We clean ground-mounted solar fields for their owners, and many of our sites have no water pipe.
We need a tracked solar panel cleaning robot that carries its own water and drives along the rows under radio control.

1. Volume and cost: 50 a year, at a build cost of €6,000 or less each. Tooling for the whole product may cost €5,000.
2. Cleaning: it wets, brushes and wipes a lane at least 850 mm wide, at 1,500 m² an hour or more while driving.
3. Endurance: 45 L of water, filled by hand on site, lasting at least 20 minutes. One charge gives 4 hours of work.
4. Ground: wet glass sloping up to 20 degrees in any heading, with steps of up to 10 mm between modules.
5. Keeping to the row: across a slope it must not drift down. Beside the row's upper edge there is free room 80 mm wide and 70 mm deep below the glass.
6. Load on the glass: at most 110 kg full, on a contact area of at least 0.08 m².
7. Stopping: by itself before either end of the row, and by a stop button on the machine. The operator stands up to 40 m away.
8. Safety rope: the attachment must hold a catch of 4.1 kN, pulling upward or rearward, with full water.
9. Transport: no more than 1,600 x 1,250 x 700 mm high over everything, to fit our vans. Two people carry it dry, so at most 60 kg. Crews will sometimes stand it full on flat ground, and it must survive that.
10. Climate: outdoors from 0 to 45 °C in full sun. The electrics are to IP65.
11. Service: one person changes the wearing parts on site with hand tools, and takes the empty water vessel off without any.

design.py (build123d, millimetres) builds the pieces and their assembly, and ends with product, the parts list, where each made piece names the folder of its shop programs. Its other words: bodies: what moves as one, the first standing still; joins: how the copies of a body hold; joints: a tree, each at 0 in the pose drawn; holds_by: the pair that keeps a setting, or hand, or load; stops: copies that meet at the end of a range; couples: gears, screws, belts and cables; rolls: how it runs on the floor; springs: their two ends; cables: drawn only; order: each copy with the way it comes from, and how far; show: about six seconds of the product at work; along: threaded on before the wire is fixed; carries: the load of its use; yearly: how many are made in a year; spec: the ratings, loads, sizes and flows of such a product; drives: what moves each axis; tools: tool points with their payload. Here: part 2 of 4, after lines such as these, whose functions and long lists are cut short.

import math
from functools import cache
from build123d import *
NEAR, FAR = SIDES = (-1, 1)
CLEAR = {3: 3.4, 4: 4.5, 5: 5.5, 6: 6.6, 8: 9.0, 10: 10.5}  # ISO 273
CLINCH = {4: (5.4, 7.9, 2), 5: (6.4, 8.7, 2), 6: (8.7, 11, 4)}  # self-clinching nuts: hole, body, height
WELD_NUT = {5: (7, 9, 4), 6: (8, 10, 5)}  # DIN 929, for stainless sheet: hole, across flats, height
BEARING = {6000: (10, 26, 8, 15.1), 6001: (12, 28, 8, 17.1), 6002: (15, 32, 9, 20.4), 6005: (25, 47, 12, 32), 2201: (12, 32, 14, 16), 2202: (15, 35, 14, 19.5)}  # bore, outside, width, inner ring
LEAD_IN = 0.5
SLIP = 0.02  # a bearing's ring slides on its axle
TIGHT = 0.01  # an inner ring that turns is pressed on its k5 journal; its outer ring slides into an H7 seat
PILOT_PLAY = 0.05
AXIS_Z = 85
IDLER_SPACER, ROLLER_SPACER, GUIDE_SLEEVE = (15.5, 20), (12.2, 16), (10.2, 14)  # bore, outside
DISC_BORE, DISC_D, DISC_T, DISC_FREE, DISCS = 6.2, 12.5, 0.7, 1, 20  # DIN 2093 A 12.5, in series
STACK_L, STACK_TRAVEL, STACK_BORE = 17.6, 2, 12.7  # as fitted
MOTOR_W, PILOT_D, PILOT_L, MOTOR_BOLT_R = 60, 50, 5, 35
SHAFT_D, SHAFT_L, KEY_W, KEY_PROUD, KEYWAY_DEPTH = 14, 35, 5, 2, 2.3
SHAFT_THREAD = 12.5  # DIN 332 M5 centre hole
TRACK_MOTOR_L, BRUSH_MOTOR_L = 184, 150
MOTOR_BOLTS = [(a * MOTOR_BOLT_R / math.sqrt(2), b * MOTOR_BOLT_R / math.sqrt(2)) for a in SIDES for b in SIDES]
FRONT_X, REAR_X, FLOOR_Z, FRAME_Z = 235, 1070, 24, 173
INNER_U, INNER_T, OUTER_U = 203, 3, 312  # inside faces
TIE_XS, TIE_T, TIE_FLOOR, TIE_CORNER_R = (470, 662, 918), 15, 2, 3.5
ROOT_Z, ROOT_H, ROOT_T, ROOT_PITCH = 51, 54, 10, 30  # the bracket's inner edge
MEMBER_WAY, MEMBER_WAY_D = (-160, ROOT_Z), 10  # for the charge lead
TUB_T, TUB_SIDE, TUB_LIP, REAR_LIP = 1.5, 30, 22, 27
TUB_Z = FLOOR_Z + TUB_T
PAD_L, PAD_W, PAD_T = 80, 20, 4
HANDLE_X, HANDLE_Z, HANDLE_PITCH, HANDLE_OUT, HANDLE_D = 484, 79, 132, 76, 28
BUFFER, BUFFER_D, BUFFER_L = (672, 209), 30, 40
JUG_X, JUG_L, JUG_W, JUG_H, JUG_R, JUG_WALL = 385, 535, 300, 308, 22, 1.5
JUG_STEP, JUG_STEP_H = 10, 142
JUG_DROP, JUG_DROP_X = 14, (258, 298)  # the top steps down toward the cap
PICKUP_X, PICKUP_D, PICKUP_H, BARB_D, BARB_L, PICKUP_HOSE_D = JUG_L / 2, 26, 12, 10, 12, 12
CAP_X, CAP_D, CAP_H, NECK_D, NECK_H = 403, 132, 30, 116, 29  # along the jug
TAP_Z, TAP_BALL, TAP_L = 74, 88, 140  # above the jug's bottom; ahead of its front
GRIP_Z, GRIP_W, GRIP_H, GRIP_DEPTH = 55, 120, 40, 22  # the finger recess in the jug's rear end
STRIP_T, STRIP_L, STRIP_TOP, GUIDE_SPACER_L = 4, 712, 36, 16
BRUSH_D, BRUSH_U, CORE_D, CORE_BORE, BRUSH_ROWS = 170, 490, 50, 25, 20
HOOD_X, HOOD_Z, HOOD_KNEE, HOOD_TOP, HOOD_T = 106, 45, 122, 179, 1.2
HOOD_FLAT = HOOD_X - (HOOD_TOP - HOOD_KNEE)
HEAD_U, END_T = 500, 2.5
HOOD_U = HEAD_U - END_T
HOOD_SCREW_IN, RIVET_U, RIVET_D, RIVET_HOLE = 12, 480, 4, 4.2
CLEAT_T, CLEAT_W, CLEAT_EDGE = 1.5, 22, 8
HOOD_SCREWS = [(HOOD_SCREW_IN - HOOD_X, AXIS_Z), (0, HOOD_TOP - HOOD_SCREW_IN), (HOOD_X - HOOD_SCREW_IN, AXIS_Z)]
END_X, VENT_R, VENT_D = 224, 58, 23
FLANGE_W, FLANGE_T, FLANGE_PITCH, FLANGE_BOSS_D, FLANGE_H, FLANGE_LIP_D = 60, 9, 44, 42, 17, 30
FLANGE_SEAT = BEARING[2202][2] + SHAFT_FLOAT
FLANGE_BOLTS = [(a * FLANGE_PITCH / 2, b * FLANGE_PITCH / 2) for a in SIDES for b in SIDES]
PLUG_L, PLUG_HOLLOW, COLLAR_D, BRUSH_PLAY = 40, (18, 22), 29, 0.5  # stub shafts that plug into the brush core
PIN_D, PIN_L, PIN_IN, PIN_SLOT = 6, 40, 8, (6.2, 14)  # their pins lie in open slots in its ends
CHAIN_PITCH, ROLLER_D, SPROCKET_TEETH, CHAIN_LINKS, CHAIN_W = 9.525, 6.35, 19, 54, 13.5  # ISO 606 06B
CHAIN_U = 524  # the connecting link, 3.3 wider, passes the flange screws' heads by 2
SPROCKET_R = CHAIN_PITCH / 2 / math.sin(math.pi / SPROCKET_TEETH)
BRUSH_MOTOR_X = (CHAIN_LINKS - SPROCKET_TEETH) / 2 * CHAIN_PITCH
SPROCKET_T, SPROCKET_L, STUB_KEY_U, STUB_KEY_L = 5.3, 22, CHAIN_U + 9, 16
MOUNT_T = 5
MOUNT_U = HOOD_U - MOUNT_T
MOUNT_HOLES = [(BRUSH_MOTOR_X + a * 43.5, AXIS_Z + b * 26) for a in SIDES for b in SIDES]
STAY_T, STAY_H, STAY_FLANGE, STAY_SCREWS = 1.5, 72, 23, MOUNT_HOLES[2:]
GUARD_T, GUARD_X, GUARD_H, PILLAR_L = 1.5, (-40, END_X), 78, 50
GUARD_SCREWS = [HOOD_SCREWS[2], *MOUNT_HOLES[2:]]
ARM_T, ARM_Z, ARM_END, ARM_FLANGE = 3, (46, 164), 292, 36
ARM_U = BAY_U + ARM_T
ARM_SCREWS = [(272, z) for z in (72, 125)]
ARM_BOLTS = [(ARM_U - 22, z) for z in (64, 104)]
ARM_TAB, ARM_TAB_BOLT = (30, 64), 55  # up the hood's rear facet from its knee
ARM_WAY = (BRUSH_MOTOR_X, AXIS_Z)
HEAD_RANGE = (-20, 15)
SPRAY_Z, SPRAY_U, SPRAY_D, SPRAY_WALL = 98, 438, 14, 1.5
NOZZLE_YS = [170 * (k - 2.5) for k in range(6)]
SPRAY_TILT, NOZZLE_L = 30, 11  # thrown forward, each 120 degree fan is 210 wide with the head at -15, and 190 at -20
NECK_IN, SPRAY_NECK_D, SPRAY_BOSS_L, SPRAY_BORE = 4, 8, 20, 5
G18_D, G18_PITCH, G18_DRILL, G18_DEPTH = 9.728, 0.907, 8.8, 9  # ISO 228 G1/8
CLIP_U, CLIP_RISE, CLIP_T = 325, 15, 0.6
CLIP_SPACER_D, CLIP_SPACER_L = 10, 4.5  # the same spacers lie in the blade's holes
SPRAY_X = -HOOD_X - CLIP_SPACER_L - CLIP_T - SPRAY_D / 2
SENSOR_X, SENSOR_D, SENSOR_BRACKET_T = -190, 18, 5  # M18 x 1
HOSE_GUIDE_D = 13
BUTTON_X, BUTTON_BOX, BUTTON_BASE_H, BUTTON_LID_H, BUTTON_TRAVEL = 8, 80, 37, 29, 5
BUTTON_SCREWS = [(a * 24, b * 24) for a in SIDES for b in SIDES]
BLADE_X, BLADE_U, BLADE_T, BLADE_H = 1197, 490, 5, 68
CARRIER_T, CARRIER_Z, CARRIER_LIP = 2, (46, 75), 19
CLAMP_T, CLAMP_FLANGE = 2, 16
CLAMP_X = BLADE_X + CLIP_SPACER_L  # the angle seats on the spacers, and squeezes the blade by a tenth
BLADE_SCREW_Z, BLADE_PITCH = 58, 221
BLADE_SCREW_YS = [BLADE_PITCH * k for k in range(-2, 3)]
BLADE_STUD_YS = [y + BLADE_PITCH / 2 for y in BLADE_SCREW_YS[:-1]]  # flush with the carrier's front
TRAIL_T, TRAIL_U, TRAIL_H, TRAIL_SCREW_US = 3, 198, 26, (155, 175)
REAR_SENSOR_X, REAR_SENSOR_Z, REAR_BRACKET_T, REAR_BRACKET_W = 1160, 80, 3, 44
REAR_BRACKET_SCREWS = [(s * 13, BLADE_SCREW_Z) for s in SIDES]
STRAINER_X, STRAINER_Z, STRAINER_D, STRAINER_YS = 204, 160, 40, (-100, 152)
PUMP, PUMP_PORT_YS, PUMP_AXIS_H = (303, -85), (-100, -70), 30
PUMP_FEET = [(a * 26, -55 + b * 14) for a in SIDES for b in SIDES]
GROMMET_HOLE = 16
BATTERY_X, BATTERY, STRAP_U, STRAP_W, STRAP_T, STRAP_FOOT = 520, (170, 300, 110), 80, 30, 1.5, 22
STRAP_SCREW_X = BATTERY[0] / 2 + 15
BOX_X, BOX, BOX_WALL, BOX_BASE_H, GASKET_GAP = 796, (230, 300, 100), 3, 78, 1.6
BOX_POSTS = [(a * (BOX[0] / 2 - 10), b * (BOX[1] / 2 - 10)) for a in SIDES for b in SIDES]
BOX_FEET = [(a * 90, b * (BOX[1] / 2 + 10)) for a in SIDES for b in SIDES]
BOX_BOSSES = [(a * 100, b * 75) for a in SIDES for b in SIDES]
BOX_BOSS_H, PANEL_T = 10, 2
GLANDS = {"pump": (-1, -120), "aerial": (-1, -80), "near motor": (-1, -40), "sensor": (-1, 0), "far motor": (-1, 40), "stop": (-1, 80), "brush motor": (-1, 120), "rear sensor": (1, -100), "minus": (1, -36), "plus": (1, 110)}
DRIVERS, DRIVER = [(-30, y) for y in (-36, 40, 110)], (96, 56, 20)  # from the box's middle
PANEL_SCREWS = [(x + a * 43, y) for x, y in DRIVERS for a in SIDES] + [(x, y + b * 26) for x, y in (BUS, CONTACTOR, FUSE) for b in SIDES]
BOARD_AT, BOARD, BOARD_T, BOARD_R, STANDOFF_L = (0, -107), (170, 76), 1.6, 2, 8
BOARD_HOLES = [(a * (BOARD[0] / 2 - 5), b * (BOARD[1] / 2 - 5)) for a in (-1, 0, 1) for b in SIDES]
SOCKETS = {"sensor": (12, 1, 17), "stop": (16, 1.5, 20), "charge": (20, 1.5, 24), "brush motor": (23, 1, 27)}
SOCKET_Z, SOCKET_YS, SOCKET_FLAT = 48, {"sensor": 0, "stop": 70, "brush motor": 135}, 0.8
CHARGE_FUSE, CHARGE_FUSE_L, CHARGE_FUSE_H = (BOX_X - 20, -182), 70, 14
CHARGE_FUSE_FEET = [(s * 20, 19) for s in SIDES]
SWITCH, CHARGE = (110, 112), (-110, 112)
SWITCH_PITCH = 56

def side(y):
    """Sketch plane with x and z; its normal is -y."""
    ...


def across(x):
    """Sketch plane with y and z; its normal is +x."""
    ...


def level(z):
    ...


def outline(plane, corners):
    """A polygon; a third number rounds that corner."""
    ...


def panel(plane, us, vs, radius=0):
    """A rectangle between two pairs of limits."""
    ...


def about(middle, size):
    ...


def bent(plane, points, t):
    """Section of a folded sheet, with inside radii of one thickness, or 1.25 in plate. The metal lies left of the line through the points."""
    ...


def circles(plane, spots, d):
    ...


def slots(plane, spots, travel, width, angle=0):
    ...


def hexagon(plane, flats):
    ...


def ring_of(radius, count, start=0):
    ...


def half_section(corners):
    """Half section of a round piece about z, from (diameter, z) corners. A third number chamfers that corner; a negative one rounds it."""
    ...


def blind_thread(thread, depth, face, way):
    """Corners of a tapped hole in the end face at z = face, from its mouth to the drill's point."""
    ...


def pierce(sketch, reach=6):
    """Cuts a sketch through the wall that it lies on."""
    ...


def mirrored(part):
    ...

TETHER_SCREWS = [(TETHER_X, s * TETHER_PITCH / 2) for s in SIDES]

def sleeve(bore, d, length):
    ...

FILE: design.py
def make_guide_spacer():
    bore, nose = GUIDE_SLEEVE
    with BuildPart() as p:
        revolve(half_section([(bore, 0, 0.3), (nose, 0), (nose, 1), (22, 1, LEAD_IN), (22, GUIDE_SPACER_L, LEAD_IN), (bore, GUIDE_SPACER_L, 0.3)]), Axis.Z)
    return p.part


# ---------------------------------------------------------------- brush head

CLIP_SCREWS = [(s * CLIP_U, SPRAY_Z + CLIP_RISE) for s in SIDES]
HOOD_BOLTS = [(s * u, z) for s in SIDES for u, z in ARM_BOLTS]
FACET = Plane((HOOD_X, 0, HOOD_KNEE), (0, 1, 0), (1, 0, 1))  # the hood's rear slope: x runs along the hood, y up from the knee
FACET_BOLTS = [(s * ARM_BOLTS[0][0], ARM_TAB_BOLT) for s in SIDES]
# Front, top and rear each have a cleat riveted in at both ends: the plane's x runs toward the hood's middle, and its z inward.
RIVETS = [Plane((x, s * RIVET_U, z), (0, -s, 0), way) for s in SIDES for x, z, way in ((-HOOD_X, AXIS_Z, (1, 0, 0)), (0, HOOD_TOP, (0, 0, -1)), (HOOD_X, AXIS_Z, (-1, 0, 0)))]


def make_hood():
    shape = [(HOOD_X, HOOD_Z), (HOOD_X, HOOD_KNEE), (HOOD_FLAT, HOOD_TOP), (-HOOD_FLAT, HOOD_TOP), (-HOOD_X, HOOD_KNEE), (-HOOD_X, HOOD_Z)]
    with BuildPart() as p:
        extrude(bent(side(0), shape, HOOD_T), amount=HOOD_U, both=True)
        for plane in RIVETS:
            pierce(circles(plane, [(0, 0)], RIVET_HOLE), 2)
        pierce(circles(across(-HOOD_X), CLIP_SCREWS, WELD_NUT[5][0]), 2)
        pierce(circles(across(HOOD_X), HOOD_BOLTS, WELD_NUT[6][0]), 2)
        pierce(circles(FACET, FACET_BOLTS, WELD_NUT[6][0]), 2)
        pierce(circles(level(HOOD_TOP), [(BUTTON_X + a, b) for a, b in BUTTON_SCREWS], CLEAR[5]), 2)
    return p.part


def make_hood_cleat():
    """Angle with a weld nut for the end plate's screw. x = 0 lies on the end plate, and z = 0 on the hood."""
    rivet_x, nut_z = HOOD_U - RIVET_U, HOOD_SCREW_IN - HOOD_T
    with BuildPart() as p:
        extrude(bent(side(0), [(0, nut_z + CLEAT_EDGE), (0, 0), (rivet_x + CLEAT_EDGE, 0)], CLEAT_T), amount=CLEAT_W / 2, both=True)
        fillet(p.edges().filter_by(Axis.X).group_by(Axis.Z)[-1] + p.edges().filter_by(Axis.Z).group_by(Axis.X)[-1], 5)
        pierce(circles(level(0), [(rivet_x, 0)], RIVET_HOLE), 2)
        pierce(circles(across(0), [(0, nut_z)], WELD_NUT[5][0]), 2)
    return p.part


def make_end_plate():
    """The same at both ends. The far one carries the brush motor; the near one comes off with its bearing and stub, after three screws, to free the brush."""
    face = side(0)
    shape = [(-HOOD_X, HOOD_Z, 2), (END_X, HOOD_Z, 5), (END_X, HOOD_KNEE, 5), (HOOD_X, HOOD_KNEE, 3), (HOOD_FLAT, HOOD_TOP, 2), (-HOOD_FLAT, HOOD_TOP, 2), (-HOOD_X, HOOD_KNEE, 2)]
    with BuildPart() as p:
        extrude(outline(face, shape), amount=END_T / 2, both=True)
        pierce(circles(face, [(0, AXIS_Z)], FLANGE_LIP_D))
        pierce(circles(face, [(a, AXIS_Z + b) for a, b in ring_of(VENT_R, 8)[:5]], VENT_D))
        pierce(circles(face, [(a, AXIS_Z + b) for a, b in FLANGE_BOLTS], WELD_NUT[5][0]))
        pierce(circles(face, HOOD_SCREWS + MOUNT_HOLES, CLEAR[5]))
        pierce(panel(face, about(BRUSH_MOTOR_X, 62), about(AXIS_Z, 56), 18))
    return p.part


def make_brush_housing():
    """Square flange for a self-aligning 2202 bearing, which the end plate shuts in with a little end float."""
    seat = BEARING[2202][1]
    with BuildPart() as p:
        extrude(panel(level(0), about(0, FLANGE_W), about(0, FLANGE_W), 6), amount=FLANGE_T)
        extrude(circles(level(0), [(0, 0)], FLANGE_BOSS_D), amount=FLANGE_H)
        revolve(half_section([(0, 0), (seat + 2 * LEAD_IN, 0), (seat, LEAD_IN), (seat, FLANGE_SEAT), (FLANGE_LIP_D, FLANGE_SEAT), (FLANGE_LIP_D, FLANGE_H), (0, FLANGE_H)]), Axis.Z, mode=Mode.SUBTRACT)
        pierce(circles(level(0), FLANGE_BOLTS, CLEAR[5]), FLANGE_T)
    return p.part


JOURNAL_D = BEARING[2202][0] + TIGHT


def brush_stub(end):
    """Plugs into the brush core, whose end lies at z = 0; end: the corners beyond the bearing's shoulder."""
    plug, neck, shoulder = CORE_BORE - 0.1, BEARING[2202][3] - 0.9, HEAD_U - BRUSH_U
    hollow, floor = PLUG_HOLLOW[0], PLUG_HOLLOW[1] - PLUG_L
    with BuildPart() as p:
        revolve(half_section([(0, floor + 0.3 * hollow), (hollow, floor), (hollow, -PLUG_L), (plug, -PLUG_L, 1), (plug, BRUSH_PLAY), (COLLAR_D, BRUSH_PLAY), (COLLAR_D, 3, LEAD_IN), (neck, 3), (neck, shoulder), (JOURNAL_D, shoulder), *end]), Axis.Z)
        pierce(circles(across(0), [(0, -PIN_IN)], PIN_D), CORE_BORE)
    return p.part


def make_free_stub():
    return brush_stub([(JOURNAL_D, 28, 1), (0, 28)])


STUB_KEY_FLOOR = SHAFT_D / 2 + KEY_PROUD - KEY_W


def make_driven_stub():
    step = CHAIN_U - SPROCKET_T / 2 - BRUSH_U
    end = step + SPROCKET_L + 1
    with BuildPart() as p:
        add(brush_stub([(JOURNAL_D, step, 0.2), (SHAFT_D - SLIP, step), (SHAFT_D - SLIP, end, 1), (0, end)]))
        extrude(slots(across(STUB_KEY_FLOOR), [(0, STUB_KEY_U - BRUSH_U)], STUB_KEY_L - KEY_W, KEY_W, 90), amount=KEY_W, mode=Mode.SUBTRACT)  # DIN 6885
    return p.part


def make_motor_mount():
    """Slots set the chain's slack. z = 0 is the face against the end plate."""
    with BuildPart() as p:
        extrude(panel(level(0), about(0, 112), about(0, 74), 4), amount=-MOUNT_T)
        pierce(circles(level(0), [(0, 0)], PILOT_D + 0.3))
        pierce(slots(level(0), [(x - BRUSH_MOTOR_X, z - AXIS_Z) for x, z in MOUNT_HOLES], 4, CLEAR[5]))
        with Locations(*MOTOR_BOLTS):
            CounterSinkHole(CLEAR[5] / 2, 5.6, MOUNT_T, 90)  # ISO 10642
    return p.part


def make_motor_stay():
    """Ties the end plate's tail to the far arm, so that the chain's pull doesn't turn the motor out of line."""
    tip = END_X - STAY_FLANGE
    with BuildPart() as p:
        extrude(bent(level(AXIS_Z), [(tip, ARM_U), (END_X, ARM_U), (END_X, MOUNT_U), (tip, MOUNT_U)], STAY_T), amount=STAY_H / 2, both=True)
        pierce(circles(side(ARM_U), STAY_SCREWS, CLEAR[5]), MOUNT_U)
    return p.part


def make_chain_guard():
    t, (x0, x1), face, rim = GUARD_T, GUARD_X, HEAD_U + PILLAR_L + GUARD_T, HEAD_U + 0.5
    (z0, z1), corner = about(AXIS_Z, GUARD_H), 2.5 * GUARD_T
    with BuildPart() as p:
        extrude(bent(across(x0 + corner), [(rim, z0), (face, z0), (face, z1), (rim, z1)], t), amount=x1 - x0 - 2 * corner)
        extrude(bent(level(AXIS_Z), [(x1, rim), (x1, face), (x0, face), (x0, rim)], t), amount=GUARD_H / 2 - corner, both=True)
        pierce(circles(side(face), GUARD_SCREWS, CLEAR[5]), 2)
    return p.part


def make_far_arm():
    """Holds the hood by its back and its rear slope, so that the thin sheet isn't bent at the knee; the slots set the bristle depth."""
    t, (z0, z1), (down, up) = ARM_T, ARM_Z, HEAD_RANGE
    lip, step, slot = (150, FRONT_X - 5), z1 - 10, 6.4
    tip, knee = (FACET.from_local_coords((0, s, 3 * t)) for s in (ARM_TAB[1], -3 * t * math.tan(math.pi / 8)))
    tab = Plane(FACET.from_local_coords((0, ARM_TAB[0], 0)), FACET.z_dir, FACET.y_dir)
    with BuildPart() as p:
        extrude(outline(side(ARM_U), [(HOOD_X + 3 * t, z0), (ARM_END, z0, 6), (ARM_END, step, 6), (lip[0] - 10, step), (tip.X, tip.Z), (HOOD_X + 3 * t, knee.Z)]), amount=t)
        extrude(bent(tab, [(3 * t, ARM_U), (0, ARM_U), (0, ARM_U - ARM_FLANGE)], t), amount=ARM_TAB[1] - ARM_TAB[0])
        extrude(bent(level(z0), [(HOOD_X + 20, ARM_U), (HOOD_X, ARM_U), (HOOD_X, ARM_U - ARM_FLANGE)], t), amount=HOOD_KNEE - 2 - z0)
        extrude(bent(across(lip[0]), [(ARM_U, step - 5), (ARM_U, z1), (ARM_U - 24, z1)], t), amount=lip[1] - lip[0])
        pierce(slots(side(ARM_U), [(x, z - (down + up) / 2) for x, z in ARM_SCREWS], up - down + 6 - slot, slot, 90))
        pierce(circles(side(ARM_U), [ARM_WAY], 26))
        pierce(circles(side(ARM_U), STAY_SCREWS, CLINCH[5][0]))
        pierce(circles(across(HOOD_X), ARM_BOLTS, CLEAR[6]), t + 0.5)
        pierce(circles(FACET, FACET_BOLTS[1:], CLEAR[6]), t + 0.5)
    return p.part


def make_near_arm():
    return mirrored(make_far_arm())


def make_sensor_bracket():
    """Lies under the stop box, and holds the edge sensor out ahead of the spray."""
    (x0, x1), w, nose = about(BUTTON_X, BUTTON_BOX - 2), BUTTON_BOX / 2 - 1, 17
    half = [(SENSOR_X - nose, nose, 16), (x0, nose, 8), (x0, w, 6), (x1, w, 6)]
    with BuildPart() as p:
        extrude(outline(level(0), half + [(x, -y, r) for x, y, r in reversed(half)]), amount=SENSOR_BRACKET_T)
        pierce(circles(level(0), [(SENSOR_X, 0)], SENSOR_D + 0.4))
        pierce(circles(level(0), [(SPRAY_X, 0)], HOSE_GUIDE_D))
        pierce(circles(level(0), [(BUTTON_X + a, b) for a, b in BUTTON_SCREWS], CLEAR[5]))
    return p.part


SPRAY_WAY = Vector(0, 0, -1).rotate(Axis.Y, SPRAY_TILT)
SPRAY_PORTS = [(y, SPRAY_WAY) for y in NOZZLE_YS] + [(0, Vector(0, 0, 1))]  # along the tube, and the way that each points


def make_spray_tube():
    with BuildPart() as p:
        extrude(circles(side(0), [(0, 0)], SPRAY_D), amount=SPRAY_U, both=True)
        pierce(circles(side(0), [(0, 0)], SPRAY_D - 2 * SPRAY_WALL), SPRAY_U)
        for y, way in SPRAY_PORTS:
            extrude(circles(Plane((0, y, 0), z_dir=way), [(0, 0)], SPRAY_NECK_D), amount=SPRAY_D, mode=Mode.SUBTRACT)
    return p.part


def make_spray_boss():
    """Welded into the tube; takes a nozzle or the inlet fitting, G1/8. z = 0 is the end in the tube."""
    neck, top = SPRAY_NECK_D - 0.1, SPRAY_BOSS_L
    floor = top - G18_DEPTH - 3
    with BuildPart() as p:
        revolve(half_section([(SPRAY_BORE, 0), (neck, 0, 0.3), (neck, 5), (14, 10), (14, top, LEAD_IN), (G18_D, top), (G18_D, top - G18_DEPTH), (G18_DRILL, top - G18_DEPTH), (G18_DRILL, floor), (SPRAY_BORE, floor - 0.3 * (G18_DRILL - SPRAY_BORE))]), Axis.Z)
    return p.part


def make_spray_plug():
    bore = SPRAY_D - 2 * SPRAY_WALL - 0.3
    with BuildPart() as p:
        revolve(half_section([(0, -4), (bore, -4, LEAD_IN), (bore, 0), (SPRAY_D, 0), (SPRAY_D, 3, 1), (0, 3)]), Axis.Z)
    return p.part


def make_clip_spacer():
    return sleeve(CLEAR[5], CLIP_SPACER_D, CLIP_SPACER_L)


# ---------------------------------------------------------------- scraper

BLADE_SCREWS, BLADE_STUDS = ([(y, BLADE_SCREW_Z) for y in ys] for ys in (BLADE_SCREW_YS, BLADE_STUD_YS))
CARRIER_X = BLADE_X - CARRIER_T


def make_blade_carrier():
    z0, z1 = CARRIER_Z
    with BuildPart() as p:
        extrude(bent(side(0), [(CARRIER_X + CARRIER_LIP, z1), (CARRIER_X, z1), (CARRIER_X, z0)], CARRIER_T), amount=BLADE_U, both=True)
        pierce(circles(across(CARRIER_X), BLADE_SCREWS, CLEAR[5]))
        pierce(circles(across(CARRIER_X), BLADE_STUDS, 5))
    return p.part


def make_blade():
    with BuildPart() as p:
        extrude(panel(across(BLADE_X), (-BLADE_U, BLADE_U), (0, BLADE_H), 1), amount=BLADE_T)
        pierce(circles(across(BLADE_X), BLADE_SCREWS + BLADE_STUDS, CLIP_SPACER_D - 0.4))  # the spacers stay in while the blade is changed
    return p.part


def make_blade_clamp():
    """Its flange keeps it straight between the nine fixings, and the blade bends round its heel."""
    face, heel = across(CLAMP_X), CARRIER_Z[0]
    with BuildPart() as p:
        extrude(bent(side(0), [(CLAMP_X, BLADE_H), (CLAMP_X, heel), (CLAMP_X + CLAMP_FLANGE, heel)], CLAMP_T), amount=BLADE_U, both=True)
        pierce(circles(face, BLADE_SCREWS, CLINCH[5][0]))
        pierce(circles(face, BLADE_STUDS, CLEAR[5]))
    return p.part


def make_scraper_arm():
    """Z bracket from the rear wall to the carrier; turned over for the other side. Its slots set the lip on the glass."""
    t, inside, outside = TRAIL_T, TRAIL_SCREW_US[0] - 11, BLADE_SCREW_YS[3] + 11
    with BuildPart() as p:
        extrude(bent(level(0), [(CARRIER_X - t, outside), (CARRIER_X - t, TRAIL_U), (REAR_X, TRAIL_U), (REAR_X, inside)], t), amount=TRAIL_H / 2, both=True)
        pierce(slots(across(REAR_X), [(u, 0) for u in TRAIL_SCREW_US], 8, CLEAR[5], 90), t + 0.5)
        pierce(circles(across(CARRIER_X), [(BLADE_SCREW_YS[3], 0)], CLEAR[5]), t + 0.5)
    return p.part


def make_rear_bracket():
    """Holds the rear edge sensor off the tub's wall."""
    t, top, foot = REAR_BRACKET_T, REAR_SENSOR_Z + REAR_BRACKET_T, BLADE_SCREW_Z - 10
    with BuildPart() as p:
        extrude(bent(side(0), [(REAR_SENSOR_X + 17, top), (REAR_X, top), (REAR_X, foot)], t), amount=REAR_BRACKET_W / 2, both=True)
        fillet(p.edges().filter_by(Axis.Z).group_by(Axis.X)[-1], 15)
        pierce(circles(level(top), [(REAR_SENSOR_X, 0)], SENSOR_D + 0.4))
        pierce(circles(across(REAR_X), REAR_BRACKET_SCREWS, CLEAR[5]))
    return p.part


# ---------------------------------------------------------------- electrics

STRAP_GROOVE = 2


def make_battery_strap():
    x, top, t = BATTERY[0] / 2 + 0.5 + STRAP_T, BATTERY[2] - STRAP_GROOVE, STRAP_T
    with BuildPart() as p:
        extrude(bent(side(0), [(-x - STRAP_FOOT, 0), (t - x, 0), (t - x, top), (x - t, top), (x - t, 0), (x + STRAP_FOOT, 0)], t), amount=STRAP_W / 2, both=True)
        pierce(circles(level(0), [(s * STRAP_SCREW_X, 0) for s in SIDES], CLEAR[5]))
    return p.part


STANDOFFS = [(BOARD_AT[0] + a, BOARD_AT[1] + b) for a, b in BOARD_HOLES]


def make_gear_plate():
    """Carries all that is in the control box, and spreads the drivers' heat. z = 0 is its top."""
    x, y, notch = BOX[0] / 2 - 6, BOX[1] / 2 - 4, 16
    quarter = [(x, y - notch, 2), (x - notch, y - notch, 4), (x - notch, y, 2)]
    half = quarter + [(-a, b, r) for a, b, r in reversed(quarter)]
    with BuildPart() as p:
        extrude(outline(level(0), half + [(-a, -b, r) for a, b, r in half]), amount=-PANEL_T)
        pierce(circles(level(0), BOX_BOSSES, CLEAR[4]))
        pierce(circles(level(0), PANEL_SCREWS, CLINCH[4][0]))
        pierce(circles(level(0), STANDOFFS, 4.2))
    return p.part


def make_control_board():
    with BuildPart() as p:
        extrude(panel(level(0), about(0, BOARD[0]), about(0, BOARD[1]), BOARD_R), amount=BOARD_T)
        pierce(circles(level(0), BOARD_HOLES, 3.2))
    return p.part


# ---------------------------------------------------------------- bought units

def rod(plane, d, length, spot=(0, 0), mode=Mode.ADD):
    extrude(circles(plane, [spot], d), amount=length, mode=mode)


def rounded_block(xs, ys, zs, radius):
    with BuildPart() as p:
        extrude(panel(level(zs[0]), xs, ys), amount=zs[1] - zs[0])
        fillet(p.edges(), radius)
    return p.part


MOTOR_THREAD, MOTOR_GLAND = 13, 50


def gearmotor(length, brake):
    """Planetary reducer, brushless motor and Hall cap; z = 0 is the flange."""
    square, motor_end = about(0, MOTOR_W), (40 if brake else 10) - length
    with BuildPart() as p:
        rod(level(0), MOTOR_W - 2, -length)
        extrude(panel(level(0), square, square, 3), amount=-15)
        extrude(panel(level(-58), square, square, 3), amount=-16)
        extrude(panel(level(-75), square, square, 10), amount=motor_end + 75)
        revolve(half_section([(38, 0), (PILOT_D - PILOT_PLAY, 0), (PILOT_D - PILOT_PLAY, PILOT_L, LEAD_IN), (38, PILOT_L)]), Axis.Z)
        revolve(half_section([(0, -20.2), (20.4, -20.2), (20.4, -9.8), (SHAFT_D + 0.06, -9.8), (SHAFT_D + 0.06, 0), (0, 0)]), Axis.Z, mode=Mode.SUBTRACT)
        extrude(circles(level(0), MOTOR_BOLTS, 5), amount=-MOTOR_THREAD, mode=Mode.SUBTRACT)
        if brake:
            rod(across(20), 15, MOTOR_GLAND - 20, (0, GLANDS["far motor"][1] - INNER_U))
        else:
            rod(level(-length), 15, -15)
    return p.part


def make_track_motor():
    return gearmotor(TRACK_MOTOR_L, True)


def make_brush_motor():
    return gearmotor(BRUSH_MOTOR_L, False)


def make_motor_shaft():
    d = SHAFT_D - SLIP
    with BuildPart() as p:
        revolve(half_section([(0, -20), (20, -20), (20, -10), (d, -10), (d, SHAFT_L, LEAD_IN), *blind_thread(5, SHAFT_THREAD, SHAFT_L, -1)]), Axis.Z)
        extrude(slots(across(SHAFT_D / 2 + KEY_PROUD), [(0, 20.5)], 20, KEY_W - SLIP, 90), amount=-KEY_W)
    return p.part


SET_SCREW_Z, SET_SCREW_L = 11, 10


def make_sprocket():
    """06B-1, with keyway and set screw; z = 0 is the middle of the teeth."""
    face, hub = SPROCKET_T / 2, SPROCKET_L - SPROCKET_T / 2
    with BuildPart() as p:
        revolve(half_section([(SHAFT_D, -face), (62, -face, 1), (62, face, 1), (40, face), (40, hub, 1), (SHAFT_D, hub, LEAD_IN)]), Axis.Z)
        pierce(circles(level(0), ring_of(SPROCKET_R, SPROCKET_TEETH), ROLLER_D + 0.1), face)
        pierce(circles(level(0), ring_of(SPROCKET_R + 2.2, SPROCKET_TEETH), ROLLER_D + 2), face)
        pierce(panel(level(0), (0, SHAFT_D / 2 + KEYWAY_DEPTH), about(0, KEY_W)), hub)
        rod(across(0), 5, 21, (0, SET_SCREW_Z), Mode.SUBTRACT)
    return p.part


def make_chain():
    half, run = SPROCKET_TEETH // 2 + 1, int(BRUSH_MOTOR_X / CHAIN_PITCH)
    pins = ring_of(SPROCKET_R, SPROCKET_TEETH, 90)[:half] + [((k + 0.5) * CHAIN_PITCH, -SPROCKET_R) for k in range(run)]
    pins += [(BRUSH_MOTOR_X - x, -y) for x, y in pins]
    with BuildSketch() as plates:
        with Locations((BRUSH_MOTOR_X / 2, 0)):
            SlotCenterToCenter(BRUSH_MOTOR_X, 2 * SPROCKET_R + 6)
            SlotCenterToCenter(BRUSH_MOTOR_X, 2 * SPROCKET_R - 6, mode=Mode.SUBTRACT)
        with Locations(*pins):
            Circle(4.1)
    with BuildPart() as p:
        extrude(plates.sketch, amount=5.5, both=True)
        extrude(plates.sketch, amount=2.86, both=True, mode=Mode.SUBTRACT)
        extrude(circles(level(0), pins, ROLLER_D), amount=3, both=True)
        extrude(circles(level(0), pins, 3.3), amount=CHAIN_W / 2, both=True)
    return p.part


def make_key():
    with BuildPart() as p:
        extrude(slots(across(0), [(0, 0)], STUB_KEY_L - KEY_W, KEY_W - SLIP, 90), amount=KEY_W)
    return p.part


def make_brush():
    """Plastic segments with spiral rows of nylon tufts on an aluminium tube, with a drive slot across each end."""
    root, tip, step = CORE_D / 2, BRUSH_D / 2, 360 / BRUSH_ROWS
    flanks = [ring_of(r, BRUSH_ROWS, a * step) for r, a in ((root, -0.2), (tip, -0.22), (tip, 0.22), (root, 0.2))]
    star = outline(level(-BRUSH_U), [corner for tuft in zip(*flanks) for corner in tuft])
    with BuildPart() as p:
        add(Solid.extrude_linear_with_rotation(star.face(), (0, 0, 0), (0, 0, 2 * BRUSH_U), 5 * step))
        pierce(circles(level(0), [(0, 0)], CORE_BORE), BRUSH_U)
        for s in SIDES:
            pierce(panel(across(0), about(0, PIN_SLOT[0]), about(s * BRUSH_U, 2 * PIN_SLOT[1])), BRUSH_D)
    return p.part


def make_handle():
    """Bridge handle with two M8 bushes; z = 0 lies on the plate."""
    x, wall = HANDLE_PITCH / 2 + HANDLE_D / 2, HANDLE_D - 4
    with BuildPart() as p:
        extrude(outline(side(0), [(-x, 0), (HANDLE_D - x, 0), (HANDLE_D - x, HANDLE_OUT - wall, 12), (x - HANDLE_D, HANDLE_OUT - wall, 12), (x - HANDLE_D, 0), (x, 0), (x, HANDLE_OUT, 24), (-x, HANDLE_OUT, 24)]), amount=HANDLE_D / 2, both=True)
        fillet([e for e in p.edges() if abs(abs(e.center().Y) - HANDLE_D / 2) < 0.01 and e.center().Z > 1], 8)
        extrude(circles(level(0), [(s * HANDLE_PITCH / 2, 0) for s in SIDES], 8), amount=16, mode=Mode.SUBTRACT)
    return p.part


SPOUT_D, SPOUT_L, TAP_BORE = 36, 22, 12
BEAD = (10, 4)

def jug_body(inset):
    w, r = JUG_W / 2 - inset, JUG_R - inset
    top, (brow, dip) = JUG_H - inset, JUG_DROP_X
    shape = [(inset, inset, r), (JUG_L - inset, inset, r), (JUG_L - inset, top - JUG_DROP, r), (dip, top - JUG_DROP, 30), (brow, top, 30), (JUG_STEP + inset, top, r),
             (JUG_STEP + inset, JUG_STEP_H + 12, 30), (inset, JUG_STEP_H - 14, 30)]
    with BuildPart() as p:
        extrude(outline(side(0), shape), amount=w, both=True)
        fillet([e for e in p.edges() if abs(abs(e.center().Y) - w) < 0.01], r - 2)
        for s in SIDES:  # sunk panels
            pierce(panel(side(s * JUG_W / 2), (105 - inset, 465 + inset), (88 - inset, 230 + inset), 10 + inset), 5 + inset)
        pierce(panel(across(JUG_STEP), about(0, 236 + 2 * inset), (164 - inset, 280 + inset), 20 + inset), 12 + inset)  # room for the hand
        pierce(panel(across(JUG_L), about(0, GRIP_W + 2 * inset), (GRIP_Z - inset, GRIP_Z + GRIP_H + inset), 8 + inset), GRIP_DEPTH + inset)
        rod(level(JUG_H + NECK_H), NECK_D - 4 * inset, -NECK_H - JUG_DROP - 10, (CAP_X, 0))
        rod(across(10), SPOUT_D - 4 * inset, -10 - SPOUT_L, (0, TAP_Z))
    return p.part


def make_jug():
    """Blow-moulded; it lies on its side, with grip and spout to the front."""
    low, high, root, reach = 160, 277, JUG_STEP + 16, -48
    with BuildPart() as grip:
        with BuildLine(Plane.XZ) as path:
            FilletPolyline((root, low), (reach, low), (reach, high), (root, high), radius=26)
        sweep(circles(across(root), [(0, low)], 24), path.line)
    with BuildPart() as p:
        add(jug_body(0))
        add(grip.part)
        rod(level(JUG_H + NECK_H - BEAD[0]), NECK_D + BEAD[1], -BEAD[1], (CAP_X, 0))
        add(jug_body(JUG_WALL), mode=Mode.SUBTRACT)
    return p.part


def make_cap():
    """z = 0 lies on the neck's rim."""
    with BuildPart() as p:
        revolve(half_section([(2, 0), (NECK_D, 0), (NECK_D, 3 - CAP_H), (CAP_D - 4, 3 - CAP_H), (CAP_D - 4, 3, -5), (2, 3)]), Axis.Z)  # with a vent
        extrude(circles(level(3 - CAP_H), ring_of(CAP_D / 2 - 3.5, 20), 7), amount=CAP_H - 7)
        rod(level(-BEAD[0]), NECK_D + BEAD[1], -BEAD[1], mode=Mode.SUBTRACT)
    return p.part


BALL_D, TAP_STEM = 24, 30
PORT_D, PORT_DEPTH, SUCTION_D, FEED_D = 16, 14, 10, 8  # push-in ports, and the polyurethane tubes that they grip


def port(plane, length, tube, spot=(0, 0), start=0):
    """A push-in port that stands out from the plane, with its bore back to the plane."""
    rod(plane.offset(start), PORT_D, length - start, spot)
    rod(plane, tube - 3, length, spot, Mode.SUBTRACT)
    rod(plane.offset(length), tube, -PORT_DEPTH, spot, Mode.SUBTRACT)


def make_tap():
    """Ball tap with union nut, push-in elbow and a barb for the pick-up hose; z runs forward from the jug's front, and x up."""
    with BuildPart() as p:
        revolve(half_section([(SPOUT_D, 6), (44, 6, 2), (44, 32, 2), (34, 32), (34, 68), (42, 74), (42, 106), (33, 112), (33, 128, 2), (20, 128), (20, TAP_L + 10, -4), (0, TAP_L + 10), (0, TAP_L + 5), (TAP_BORE, TAP_L + 5), (TAP_BORE, SPOUT_L + 3),
                              (BARB_D - 3, SPOUT_L), (BARB_D - 3, -BARB_L), (BARB_D, -BARB_L), (BARB_D, SPOUT_L), (SPOUT_D, SPOUT_L)]), Axis.Z)
        extrude(circles(level(9), ring_of(21.5, 12), 4), amount=20)  # the nut's ribs
        extrude(hexagon(level(128), 22), amount=3.5)  # the elbow's flats
        rod(level(128), TAP_BORE, 3.5, mode=Mode.SUBTRACT)
        port(Plane((0, 0, TAP_L), z_dir=(0, 1, 0)), TAP_STEM, SUCTION_D, start=5)
        rod(across(0), 22, 26, (0, TAP_BALL))
        with Locations((0, 0, TAP_BALL)):
            Sphere(BALL_D / 2 + 0.03, rotation=(0, 90, 0), mode=Mode.SUBTRACT)
        rod(across(0), 10.06, 27, (0, TAP_BALL), Mode.SUBTRACT)
    return p.part


def make_tap_handle():
    """Ball, stem and grip, shut."""
    with BuildPart() as p:
        Sphere(BALL_D / 2)
        pierce(circles(side(0), [(0, 0)], TAP_BORE), BALL_D)
        rod(level(8), 10, 20)
        extrude(outline(across(0), [(-46, 26.5, 3), (46, 26.5, 3), (46, 42, 10), (0, 50, 60), (-46, 42, 10)]), amount=9, both=True)
    return p.part


def make_pickup():
    """Weighted foot filter. It lies on the jug's floor at the end of a soft hose, and slides toward the low side."""
    barb, bore = across(0).offset(-PICKUP_D / 2 - BARB_L), BARB_D - 3
    with BuildPart() as p:
        revolve(half_section([(0, 9), (16, 9), (16, 0), (PICKUP_D, 0, 1), (PICKUP_D, PICKUP_H, 1), (0, PICKUP_H)]), Axis.Z)
        rod(barb, BARB_D, BARB_L + 3, (0, PICKUP_H / 2))
        rod(barb, bore, BARB_L + PICKUP_D / 2, (0, PICKUP_H / 2), Mode.SUBTRACT)
        pierce(panel(side(0), about(0, 10), (0, 3)), PICKUP_D)
    return p.part


STRAINER_PORT = 32


def make_strainer():
    """Y strainer, G1/2, with unions and push-in elbows."""
    near, far = STRAINER_YS
    branch = Plane((0, 76, 0), (1, 0, 0), (0, -1, 1.25))
    with BuildPart() as p:
        rod(side(far + 13), 26, far - near + 26)
        rod(side(far - 14), STRAINER_D, far - near - 28)
        for y in (near + 39, far - 12):
            rod(side(y), 50, 24)
            extrude(circles(side(y - 2), ring_of(24.5, 12), 5), amount=20)  # the unions' ribs
        rod(branch, STRAINER_D - 4, 70)
        rod(branch.offset(56), STRAINER_D + 6, 14)
        rod(branch.offset(70), STRAINER_D + 2, 44)
        for y, way in ((near, -1), (far, 1)):
            port(Plane((0, y, 0), z_dir=(0, 0, way)), STRAINER_PORT, SUCTION_D)
        rod(side(far + 8), 18, far - near + 16, mode=Mode.SUBTRACT)
        rod(branch, 26, 108, mode=Mode.SUBTRACT)
    return p.part


PIPE_CLIP_SEAT = 4
PIPE_CLIP_MOUTH, PIPE_CLIP_LIP, PIPE_CLIP_WALL = 34, 12, 4  # the jaws reach well past the pipe's middle


def make_pipe_clip():
    """Snap clip; z = 0 lies on the wall, and the pipe runs along y."""
    rise, gap = FRONT_X - STRAINER_X, PIPE_CLIP_MOUTH / 2
    jaw = [(gap, rise), (gap, rise + PIPE_CLIP_LIP), (2 * gap, rise + PIPE_CLIP_LIP + gap)]
    with BuildPart() as p:
        extrude(panel(side(0), (-12, 12), (0, rise - 10)), amount=7, both=True)
        extrude(circles(side(0), [(0, rise)], STRAINER_D + 2 * PIPE_CLIP_WALL), amount=7, both=True)
        pierce(circles(side(0), [(0, rise)], STRAINER_D), 8)
        pierce(outline(side(0), jaw + [(-x, z) for x, z in reversed(jaw)]), 8)
        rod(level(0), CLEAR[5], rise, mode=Mode.SUBTRACT)
        rod(level(PIPE_CLIP_SEAT), 10.5, rise, mode=Mode.SUBTRACT)
    return p.part


PUMP_PORT, PUMP_LEAD = 44, (0, -85, PUMP_AXIS_H + 26)


def make_pump():
    with BuildPart() as p:
        add(rounded_block((-26, 26), (-28, 28), (4, 56), 6))
        rod(side(-20), 40, 78, (0, PUMP_AXIS_H))
        extrude(panel(level(0), (-33, 33), (-77, -33), 5), amount=3)
        extrude(panel(level(0), (-12, 12), (-75, -35)), amount=16)
        rod(level(PUMP_AXIS_H), 9, PUMP_LEAD[2] - PUMP_AXIS_H, PUMP_LEAD[:2])
        for y, tube in zip(PUMP_PORT_YS, (SUCTION_D, FEED_D)):
            port(Plane((-20, y - PUMP[1], PUMP_AXIS_H), z_dir=(-1, 0, 0)), PUMP_PORT - 20, tube)
        pierce(circles(level(0), PUMP_FEET, CLEAR[5]), 4)
    return p.part


def grommet(hole, wall, bore):
    with BuildPart() as p:
        revolve(half_section([(bore, -2), (hole + 2, -2, 1), (hole + 2, 0), (hole, 0), (hole, wall), (hole + 4, wall), (hole + 4, wall + 2, 1), (bore, wall + 2)]), Axis.Z)
    return p.part


def make_hose_grommet():
    return grommet(GROMMET_HOLE, TUB_T, 11)


def make_bracket_grommet():
    return grommet(HOSE_GUIDE_D, SENSOR_BRACKET_T, 9)


def make_member_grommet():
    return grommet(MEMBER_WAY_D, TIE_FLOOR, 7)


def make_arm_grommet():
    return grommet(26, ARM_T, 22)


def make_nozzle():
    """Flat fan, G1/8; z = 0 bears on the boss."""
    with BuildPart() as p:
        revolve(half_section([(4, -7), (G18_D, -7, LEAD_IN), (G18_D, 0), (12, 0), (12, NOZZLE_L, 2), (1, NOZZLE_L), (1, NOZZLE_L - 3), (4, NOZZLE_L - 4)]), Axis.Z)
        extrude(hexagon(level(0), 13), amount=6)
        rod(level(0), 4, 6, mode=Mode.SUBTRACT)
        pierce(outline(side(0), [(0, NOZZLE_L - 2), (1.2, NOZZLE_L + 0.5), (-1.2, NOZZLE_L + 0.5)]), 7)
    return p.part


INLET_L = 22


def make_inlet():
    """Push-in fitting, G1/8 to 8 mm hose."""
    with BuildPart() as p:
        extrude(hexagon(level(0), 14), amount=8)
        revolve(half_section([(0, -7), (G18_D, -7, LEAD_IN), (G18_D, 0), (13, 0), (13, INLET_L - 4), (11, INLET_L - 4), (11, INLET_L - 2), (15, INLET_L - 2), (15, INLET_L), (0, INLET_L)]), Axis.Z)
        rod(level(-7), 5, 20, mode=Mode.SUBTRACT)
        rod(level(6), 8, INLET_L, mode=Mode.SUBTRACT)
    return p.part


CLIP_BACK = SPRAY_D / 2 + CLIP_T


def make_p_clip():
    """DIN 3016 clip round the spray tube."""
    with BuildPart() as p:
        extrude(circles(side(0), [(0, 0)], SPRAY_D + 2 * CLIP_T), amount=7.5, both=True)
        extrude(panel(side(0), (CLIP_BACK - 2 * CLIP_T, CLIP_BACK), (1, CLIP_RISE + 7)), amount=7.5, both=True)
        pierce(circles(side(0), [(0, 0)], SPRAY_D), 8)
        pierce(circles(across(CLIP_BACK), [(0, CLIP_RISE)], CLEAR[5]), 3)
    return p.part


SENSOR_Z, SENSOR_PLUG = (-34, 42), (22, 61)  # from the bracket's underside; where the cable leaves


def make_sensor():
    low, high = SENSOR_Z
    with BuildPart() as p:
        revolve(half_section([(0, low + 1), (13, low + 1), (13, low), (SENSOR_D, low, LEAD_IN), (SENSOR_D, high - 12, 1), (12, high - 12), (12, high), (0, high)]), Axis.Z)
    return p.part


def make_sensor_plug():
    """M12, angled, with a fluted coupling nut."""
    high, (reach, z) = SENSOR_Z[1], SENSOR_PLUG
    with BuildPart() as p:
        revolve(half_section([(12, high - 8), (15, high - 8), (15, high + 4), (12, high + 4), (12, high + 5), (15, high + 5), (15, z + 6, -5), (0, z + 6), (0, high), (12, high)]), Axis.Z)
        extrude(circles(level(high - 8), ring_of(8, 12), 2), amount=12, mode=Mode.SUBTRACT)
        rod(across(0), 10, reach, (0, z))
    return p.part


BUTTON_GLAND = (BUTTON_BOX / 2 + 20, 18, 20)


def make_button_base():
    w, inside = about(0, BUTTON_BOX), about(0, BUTTON_BOX - 5)
    with BuildPart() as p:
        extrude(panel(level(0), w, w, 7), amount=BUTTON_BASE_H)
        extrude(panel(level(2.5), inside, inside, 4.5), amount=BUTTON_BASE_H, mode=Mode.SUBTRACT)
        extrude(circles(level(0), BUTTON_SCREWS, 11), amount=14)
        extrude(circles(level(0), BUTTON_SCREWS, 5), amount=12, mode=Mode.SUBTRACT)
        rod(across(w[1]), 16, BUTTON_GLAND[0] - w[1], BUTTON_GLAND[1:])
        rod(across(inside[1] - 1), 6.5, 30, BUTTON_GLAND[1:], Mode.SUBTRACT)
        pierce(circles(across(w[0]), [(0, BUTTON_GLAND[2])], 22), 3)
    return p.part


def make_button_lid():
    """With the stop switch's collar and contact block."""
    w, h = about(0, BUTTON_BOX), BUTTON_LID_H
    with BuildPart() as p:
        extrude(panel(level(0), w, w, 7), amount=h)
        fillet(p.edges().group_by(Axis.Z)[-1], 5)
        extrude(panel(level(0), about(0, BUTTON_BOX - 5), about(0, BUTTON_BOX - 5), 4.5), amount=h - 4, mode=Mode.SUBTRACT)
        rod(level(-22), 30, h + 22 + 9)
        revolve(half_section([(0, h - 14), (20.2, h - 14), (20.2, h - 10 + BUTTON_TRAVEL), (16.1, h - 10 + BUTTON_TRAVEL), (16.1, h + 9), (0, h + 9)]), Axis.Z, mode=Mode.SUBTRACT)
    return p.part


def make_stop_button():
    """42 mm mushroom, twist to release; z = 0 is the lid's top."""
    foot = BUTTON_TRAVEL - 14
    with BuildPart() as p:
        revolve(half_section([(0, foot), (20, foot), (20, foot + 4), (16, foot + 4), (16, 16), (30.4, 16), (30.4, 7), (34, 7), (34, 28), (42, 34), (42, 40, -3), (0, 41)]), Axis.Z)
    return p.part


def make_start_button():
    with BuildPart() as p:
        revolve(half_section([(0, -8), (22, -8), (22, 0), (26, 0), (26, 3, 1), (21, 3), (21, 5, -1.5), (0, 5)]), Axis.Z)
    return p.part


BATTERY_POSTS = {"minus": (-130, SWITCH[1]), "plus": (130, SWITCH[1]), "charge": (-135, ROOT_Z)}  # on its rear face
POST_L = 8


def make_battery():
    x, y, z = BATTERY
    with BuildPart() as p:
        add(rounded_block(about(0, x), about(0, y), (0, z), 6))
        for s in SIDES:
            pierce(panel(level(z), about(0, x + 2), about(s * STRAP_U, STRAP_W + 0.6)), STRAP_GROOVE)
        for v, w in BATTERY_POSTS.values():
            rod(across(x / 2), 14, POST_L, (v, w - TUB_Z))
    return p.part


BOX_EAR_T = 4


def box_ring(z, inset):
    return panel(level(z), about(0, BOX[0] - 2 * inset), about(0, BOX[1] - 2 * inset), 10 - inset)


def make_box():
    with BuildPart() as p:
        extrude(box_ring(0, 0), amount=BOX_BASE_H)
        for x, y in BOX_FEET:
            extrude(panel(level(0), about(x, 24), about(y - math.copysign(4, y), 26), 5), amount=BOX_EAR_T)
        extrude(box_ring(BOX_WALL, BOX_WALL), amount=BOX_BASE_H, mode=Mode.SUBTRACT)
        extrude(circles(level(0), BOX_POSTS, 15), amount=BOX_BASE_H)
        extrude(circles(level(BOX_BASE_H), BOX_POSTS, 11), amount=GASKET_GAP)
        extrude(circles(level(0), BOX_BOSSES, 11), amount=BOX_BOSS_H)
        extrude(circles(level(BOX_BASE_H + GASKET_GAP), BOX_POSTS, 4), amount=-13, mode=Mode.SUBTRACT)
        extrude(circles(level(BOX_BOSS_H), BOX_BOSSES, 4), amount=-8, mode=Mode.SUBTRACT)
        pierce(circles(level(0), BOX_FEET, CLEAR[5]))
        for way, y in GLANDS.values():
            pierce(circles(across(way * BOX[0] / 2), [(y, AXIS_Z - TUB_Z)], 16.2), BOX_WALL + 1)
    return p.part


LID_Z, LID_SEAT = BOX_BASE_H + GASKET_GAP, 6


def make_box_lid():
    height = BOX[2] - LID_Z
    with BuildPart() as p:
        extrude(box_ring(0, 0), amount=height)
        extrude(box_ring(0, BOX_WALL), amount=height - BOX_WALL, mode=Mode.SUBTRACT)
        extrude(circles(level(0), BOX_POSTS, 15), amount=height)
        pierce(circles(level(0), BOX_POSTS, CLEAR[4]), height)
        extrude(circles(level(LID_SEAT), BOX_POSTS, 9), amount=height, mode=Mode.SUBTRACT)
    return p.part


def make_box_gasket():
    with BuildPart() as p:
        extrude(box_ring(-0.2, 0.2), amount=GASKET_GAP + 0.4)
        pierce(box_ring(0, BOX_WALL - 0.2))
        extrude(circles(level(-0.2), BOX_POSTS, 14.8), amount=GASKET_GAP + 0.4)  # it runs round each screw
        pierce(circles(level(0), BOX_POSTS, 11.4))
    return p.part


FOOT_T, TERMINAL_X, TERMINAL_H = 3, 26, 6


def make_driver():
    """Terminals for the motor at the front; for supply and bus at the rear."""
    x, y, z = DRIVER
    with BuildPart() as p:
        extrude(panel(level(0), about(0, x), about(0, y), 3), amount=FOOT_T)
        extrude(panel(level(0), about(0, x - 22), about(0, y), 2), amount=z)
        for s in SIDES:
            extrude(panel(level(z), about(s * TERMINAL_X, 12), about(0, y - 6)), amount=TERMINAL_H)
        pierce(circles(level(0), [(s * (x / 2 - 5), 0) for s in SIDES], CLEAR[4]))
    return p.part


STUD_X, UNIT_H = 13, {"bus": 12, "contactor": 40, "fuse": 22}


def power_unit(height):
    """A flanged block with two M5 studs."""
    with BuildPart() as p:
        extrude(panel(level(0), about(0, 24), about(0, 62), 5), amount=FOOT_T)
        extrude(panel(level(0), about(0, 42), about(0, 38), 4), amount=height)
        extrude(circles(level(height), [(s * STUD_X, 0) for s in SIDES], 9), amount=TERMINAL_H)
        pierce(circles(level(0), [(0, s * 26) for s in SIDES], CLEAR[4]))
    return p.part


BRANCH_Y = -13


def make_fuse_holder():
    """The small stud is the board's branch."""
    with BuildPart() as p:
        add(power_unit(UNIT_H["fuse"]))
        rod(level(UNIT_H["fuse"]), 6, TERMINAL_H, (0, BRANCH_Y))
    return p.part


def make_charge_fuse():
    """Sealed barrel on a foot, with a lead at each end."""
    with BuildPart() as p:
        extrude(circles(across(0), [(0, CHARGE_FUSE_H)], 22), amount=CHARGE_FUSE_L / 2, both=True)
        extrude(panel(level(0), about(0, 56), (-8, 27), 4), amount=FOOT_T)
        extrude(panel(level(0), about(0, 40), about(0, 12)), amount=CHARGE_FUSE_H)
        pierce(circles(level(0), CHARGE_FUSE_FEET, CLEAR[5]))
    return p.part


SWITCH_FLANGE, SWITCH_D, SWITCH_DEPTH, SWITCH_STUD_U = 6, 40, 36, 10
SWITCH_STUDS = [(s * SWITCH_STUD_U, 0) for s in SIDES]


def make_main_switch():
    with BuildPart() as p:
        extrude(slots(level(0), [(0, 0)], 26, 46), amount=SWITCH_FLANGE)
        rod(level(0), SWITCH_D, POST_L - SWITCH_DEPTH)
        extrude(circles(level(0), SWITCH_STUDS, 10), amount=-SWITCH_DEPTH)
        revolve(half_section([(0, -8.1), (16.2, -8.1), (16.2, -3.9), (10.06, -3.9), (10.06, SWITCH_FLANGE), (0, SWITCH_FLANGE)]), Axis.Z, mode=Mode.SUBTRACT)
        pierce(circles(level(0), [(s * SWITCH_PITCH / 2, 0) for s in SIDES], CLEAR[5]), SWITCH_FLANGE)
    return p.part


def make_switch_knob():
    with BuildPart() as p:
        revolve(half_section([(0, -8), (16, -8), (16, -4), (10, -4), (10, SWITCH_FLANGE + 0.5), (38, SWITCH_FLANGE + 0.5), (38, 12, 1), (0, 12)]), Axis.Z)
        extrude(slots(level(12), [(0, 0)], 24, 10, 90), amount=14)
    return p.part


# Each terminal outside the box lies in a moulded boot, which is glued to its unit and to its lead's sheath
LEAD_D = {"sensor": 5, "stop": 6, "charge": 6, "brush motor": 7, "switch": 5}
BOOT_GLUE, BOOT_WALL, BOOT_L, SWITCH_BOOT_Z = 0.1, 1.2, 28, (-8, -46, -62)  # the last: its mouth, its floor and its legs' ends


def make_switch_boot():
    bore, (mouth, floor, end) = SWITCH_D + BOOT_GLUE, SWITCH_BOOT_Z
    with BuildPart() as p:
        revolve(half_section([(bore, mouth), (bore + 4, mouth), (bore + 4, floor, -4), (0, floor), (0, floor + 2), (bore, floor + 2, -2)]), Axis.Z)
        extrude(circles(level(floor), SWITCH_STUDS, LEAD_D["switch"] + 4), amount=end - floor)
        extrude(circles(level(end), SWITCH_STUDS, LEAD_D["switch"] + BOOT_GLUE), amount=mouth - end, mode=Mode.SUBTRACT)
    return p.part


SOCKET_TAIL, SOCKET_BACK, SOCKET_STEP, SOCKET_NOSE, PLUG_TAIL = 14, 22, 5, 13, 48


def make_socket(name):
    """Panel socket with a key in its mouth, a flat on its tail, and behind that a collar for its boot; z = 0 bears on the wall."""
    d = SOCKETS[name][0]
    with BuildPart() as p:
        revolve(half_section([(0, -SOCKET_BACK), (d - SOCKET_STEP, -SOCKET_BACK, LEAD_IN), (d - SOCKET_STEP, -SOCKET_TAIL), (d, -SOCKET_TAIL, LEAD_IN), (d, 0),
                              (d + 6, 0), (d + 6, 3), (d, 3), (d, SOCKET_NOSE, LEAD_IN), (d - 4, SOCKET_NOSE), (d - 4, 5), (0, 5)]), Axis.Z)
        extrude(panel(level(5), (d / 2 - 3.2, d / 2 - 1.5), (-1, 1)), amount=7)
        extrude(panel(level(0), (d / 2 - SOCKET_FLAT, d), about(0, d)), amount=-SOCKET_TAIL, mode=Mode.SUBTRACT)
    return p.part


def make_boot(name):
    """Slim enough to pass the wall's hole and the lock nut, so that it is sealed on the bench."""
    collar, lead, end = SOCKETS[name][0] - SOCKET_STEP + BOOT_GLUE, LEAD_D[name] + BOOT_GLUE, -SOCKET_TAIL - BOOT_L
    bore = [(collar, -SOCKET_TAIL), (collar, -SOCKET_BACK - 4), (lead, end + 8), (lead, end)]
    with BuildPart() as p:
        revolve(half_section(bore + [(d + 2 * BOOT_WALL, z) for d, z in reversed(bore)]), Axis.Z)
    return p.part


def make_socket_nut(name):
    d, _, flats = SOCKETS[name]
    return nut(d, flats, 5)


def make_plug(name, tail=PLUG_TAIL):
    d = SOCKETS[name][0]
    with BuildPart() as p:
        revolve(half_section([(d, 4), (d + 5, 4, 1), (d + 5, 19, 1), (d + 1, 19), (d + 1, tail - 2), (d - 5, tail), (0, tail), (0, SOCKET_NOSE), (d, SOCKET_NOSE)]), Axis.Z)
    return p.part


def make_socket_cap():
    return make_plug("charge", 23)


GLAND_L, GLAND_THREAD = 25, 8


def make_gland():
    with BuildPart() as p:
        extrude(hexagon(level(0), 19), amount=3.5)
        revolve(half_section([(0, -GLAND_THREAD), (16, -GLAND_THREAD), (16, 0), (15.2, 0), (15.2, 5.5), (21.2, 5.5), (21.2, 19), (15.2, GLAND_L), (0, GLAND_L)]), Axis.Z)
        pierce(circles(level(0), [(0, 0)], 8), GLAND_L)
    return p.part


AERIAL_STUD = 14


def make_aerial():
    with BuildPart() as p:
        revolve(half_section([(0, -AERIAL_STUD), (12, -AERIAL_STUD, LEAD_IN), (12, 0), (46, 0), (44, 15, -9), (0, 16)]), Axis.Z)
    return p.part


def make_buffer():
    with BuildPart() as p:
        revolve(half_section([(8, 0), (BUFFER_D, 0), (BUFFER_D, BUFFER_L, -2), (0, BUFFER_L), (0, 11), (8, 11)]), Axis.Z)
    return p.part


def make_eye():
    """Folding pad eye for the safety rope, whose ring swings into the line of pull."""
    with BuildPart() as p:
        with Locations((0, 0, 14)):
            Torus(16, 4, rotation=(0, 90, 0))
        split(bisect_by=level(1))
        extrude(slots(level(0), [(0, 0)], PAD_L - PAD_W, PAD_W, 90), amount=PAD_T)
        pierce(circles(level(0), [(0, y) for _, y in TETHER_SCREWS], CLEAR[6]))
    return p.part


def make_pillar(stud=0):
    with BuildPart() as p:
        extrude(hexagon(level(0), 8), amount=PILLAR_L)
        rod(level(PILLAR_L), 5, -11, mode=Mode.SUBTRACT)
        if stud:
            rod(level(0), 5, -stud)
        else:
            rod(level(0), 5, 11, mode=Mode.SUBTRACT)
    return p.part


# ---------------------------------------------------------------- standard parts

HEADS = {  # across, high, key
    "ISO7380": {3: (5.7, 1.65, 2), 4: (7.6, 2.2, 2.5), 5: (9.5, 2.75, 3), 6: (10.5, 3.3, 4), 8: (14, 4.4, 5)},
    "ISO4762": {4: (7, 4, 3), 5: (8.5, 5, 4), 6: (10, 6, 5), 8: (13, 8, 6)},
    "ISO4017": {5: (8, 3.5, 0), 6: (10, 4, 0), 8: (13, 5.3, 0)},
    "ISO10642": {5: (11.2, 3.1, 3)},
    "ISO4026": {5: (5, 0, 2.5)},
}
NUTS = {"ISO4035 M6": (6, 10, 3), "ISO7040 M5": (5, 8, 4.7), "ISO7040 M6": (6, 10, 5.2), "ISO7040 M10": (10, 16, 8.4)}
WASHERS = {"ISO7093 M5": (5.3, 15, 1.2), "ISO7094 M5": (5.5, 18, 2), "ISO7089 M6": (6.4, 12, 1.6), "ISO7089 M8": (8.4, 16, 1.6)}


def screw(standard, d, length):
    size, high, key = HEADS[standard][d]
    shank = [(0, -length), (d, -length, 0.1 * d)]
    with BuildPart() as p:
        if standard == "ISO7380":
            revolve(half_section(shank + [(d, 0), (size, 0), (size, 0.15 * high), (0.8 * size, 0.65 * high), (0.42 * size, high), (0, high)]), Axis.Z)
        elif standard == "ISO4762":
            revolve(half_section(shank + [(d, 0), (size, 0), (size, high, 0.08 * d), (0, high)]), Axis.Z)
        elif standard == "ISO10642":
            revolve(half_section(shank + [(d, -high), (size, 0), (0, 0)]), Axis.Z)
        else:
            revolve(half_section(shank + [(d, 0), (0, 0)]), Axis.Z)
        if standard == "ISO4017":
            extrude(hexagon(level(0), size), amount=high)
        else:
            top = 0 if standard == "ISO10642" else high
            extrude(hexagon(level(top), key), amount=-0.45 * d, mode=Mode.SUBTRACT)
    return p.part


def nut(d, flats, high, collar=0):
    with BuildPart() as p:
        extrude(hexagon(level(0), flats), amount=high)
        if collar:
            rod(level(high), 0.94 * flats, collar)
        pierce(circles(level(0), [(0, 0)], d), high + collar)
    return p.part


def ring(bore, d, width):
    with BuildPart() as p:
        revolve(half_section([(bore, 0), (d, 0), (d, width), (bore, width)]), Axis.Z)
    return p.part


def clinch_nut(d):
    hole, body, high = CLINCH[d]
    with BuildPart() as p:
        revolve(half_section([(d, -0.9), (hole, -0.9), (hole, 0), (body, 0), (body, high), (d, high)]), Axis.Z)
    return p.part


def weld_nut(d):
    hole, flats, high = WELD_NUT[d]
    with BuildPart() as p:
        extrude(hexagon(level(0), flats), amount=high)
        rod(level(0), hole - 0.1, -0.7)
        pierce(circles(level(0), [(0, 0)], d), high)
    return p.part


def make_spring_stack():
    """As fitted, with a disc's outer edge at each end."""
    h, land = STACK_L / DISCS, 0.6
    pairs = [2 * h * k for k in range(DISCS // 2)]
    rim = [corner for z in pairs for corner in ((DISC_D, z + DISC_T), (DISC_BORE + land, z + h), (DISC_D, z + 2 * h - DISC_T))]
    bore = [corner for z in pairs for corner in ((DISC_BORE, z + h - DISC_T), (DISC_BORE, z + h + DISC_T), (DISC_D - land, z + 2 * h))]
    with BuildPart() as p:
        revolve(half_section([(DISC_D - land, 0), (DISC_D, 0), *rim, (DISC_D, STACK_L), *reversed(bore)]), Axis.Z)
    return p.part


RIVET_GRIP, CLINCH_STUD_L = HOOD_T + CLEAT_T, 18


def make_rivet():
    """DIN 660, as set; z = 0 lies on the hood's outside."""
    dome = [(RIVET_D, 0), (7, 0), (5.6, 1.15), (3.2, 2.05), (0, 2.4)]
    with BuildPart() as p:
        revolve(half_section(dome + [(d, -RIVET_GRIP - z) for d, z in reversed(dome)]), Axis.Z)
    return p.part


def make_clinch_stud():
    with BuildPart() as p:
        revolve(half_section([(0, 0), (5, 0), (5, CLINCH_STUD_L, LEAD_IN), (0, CLINCH_STUD_L)]), Axis.Z)
    return p.part


THUMB_SCREW_L = 16
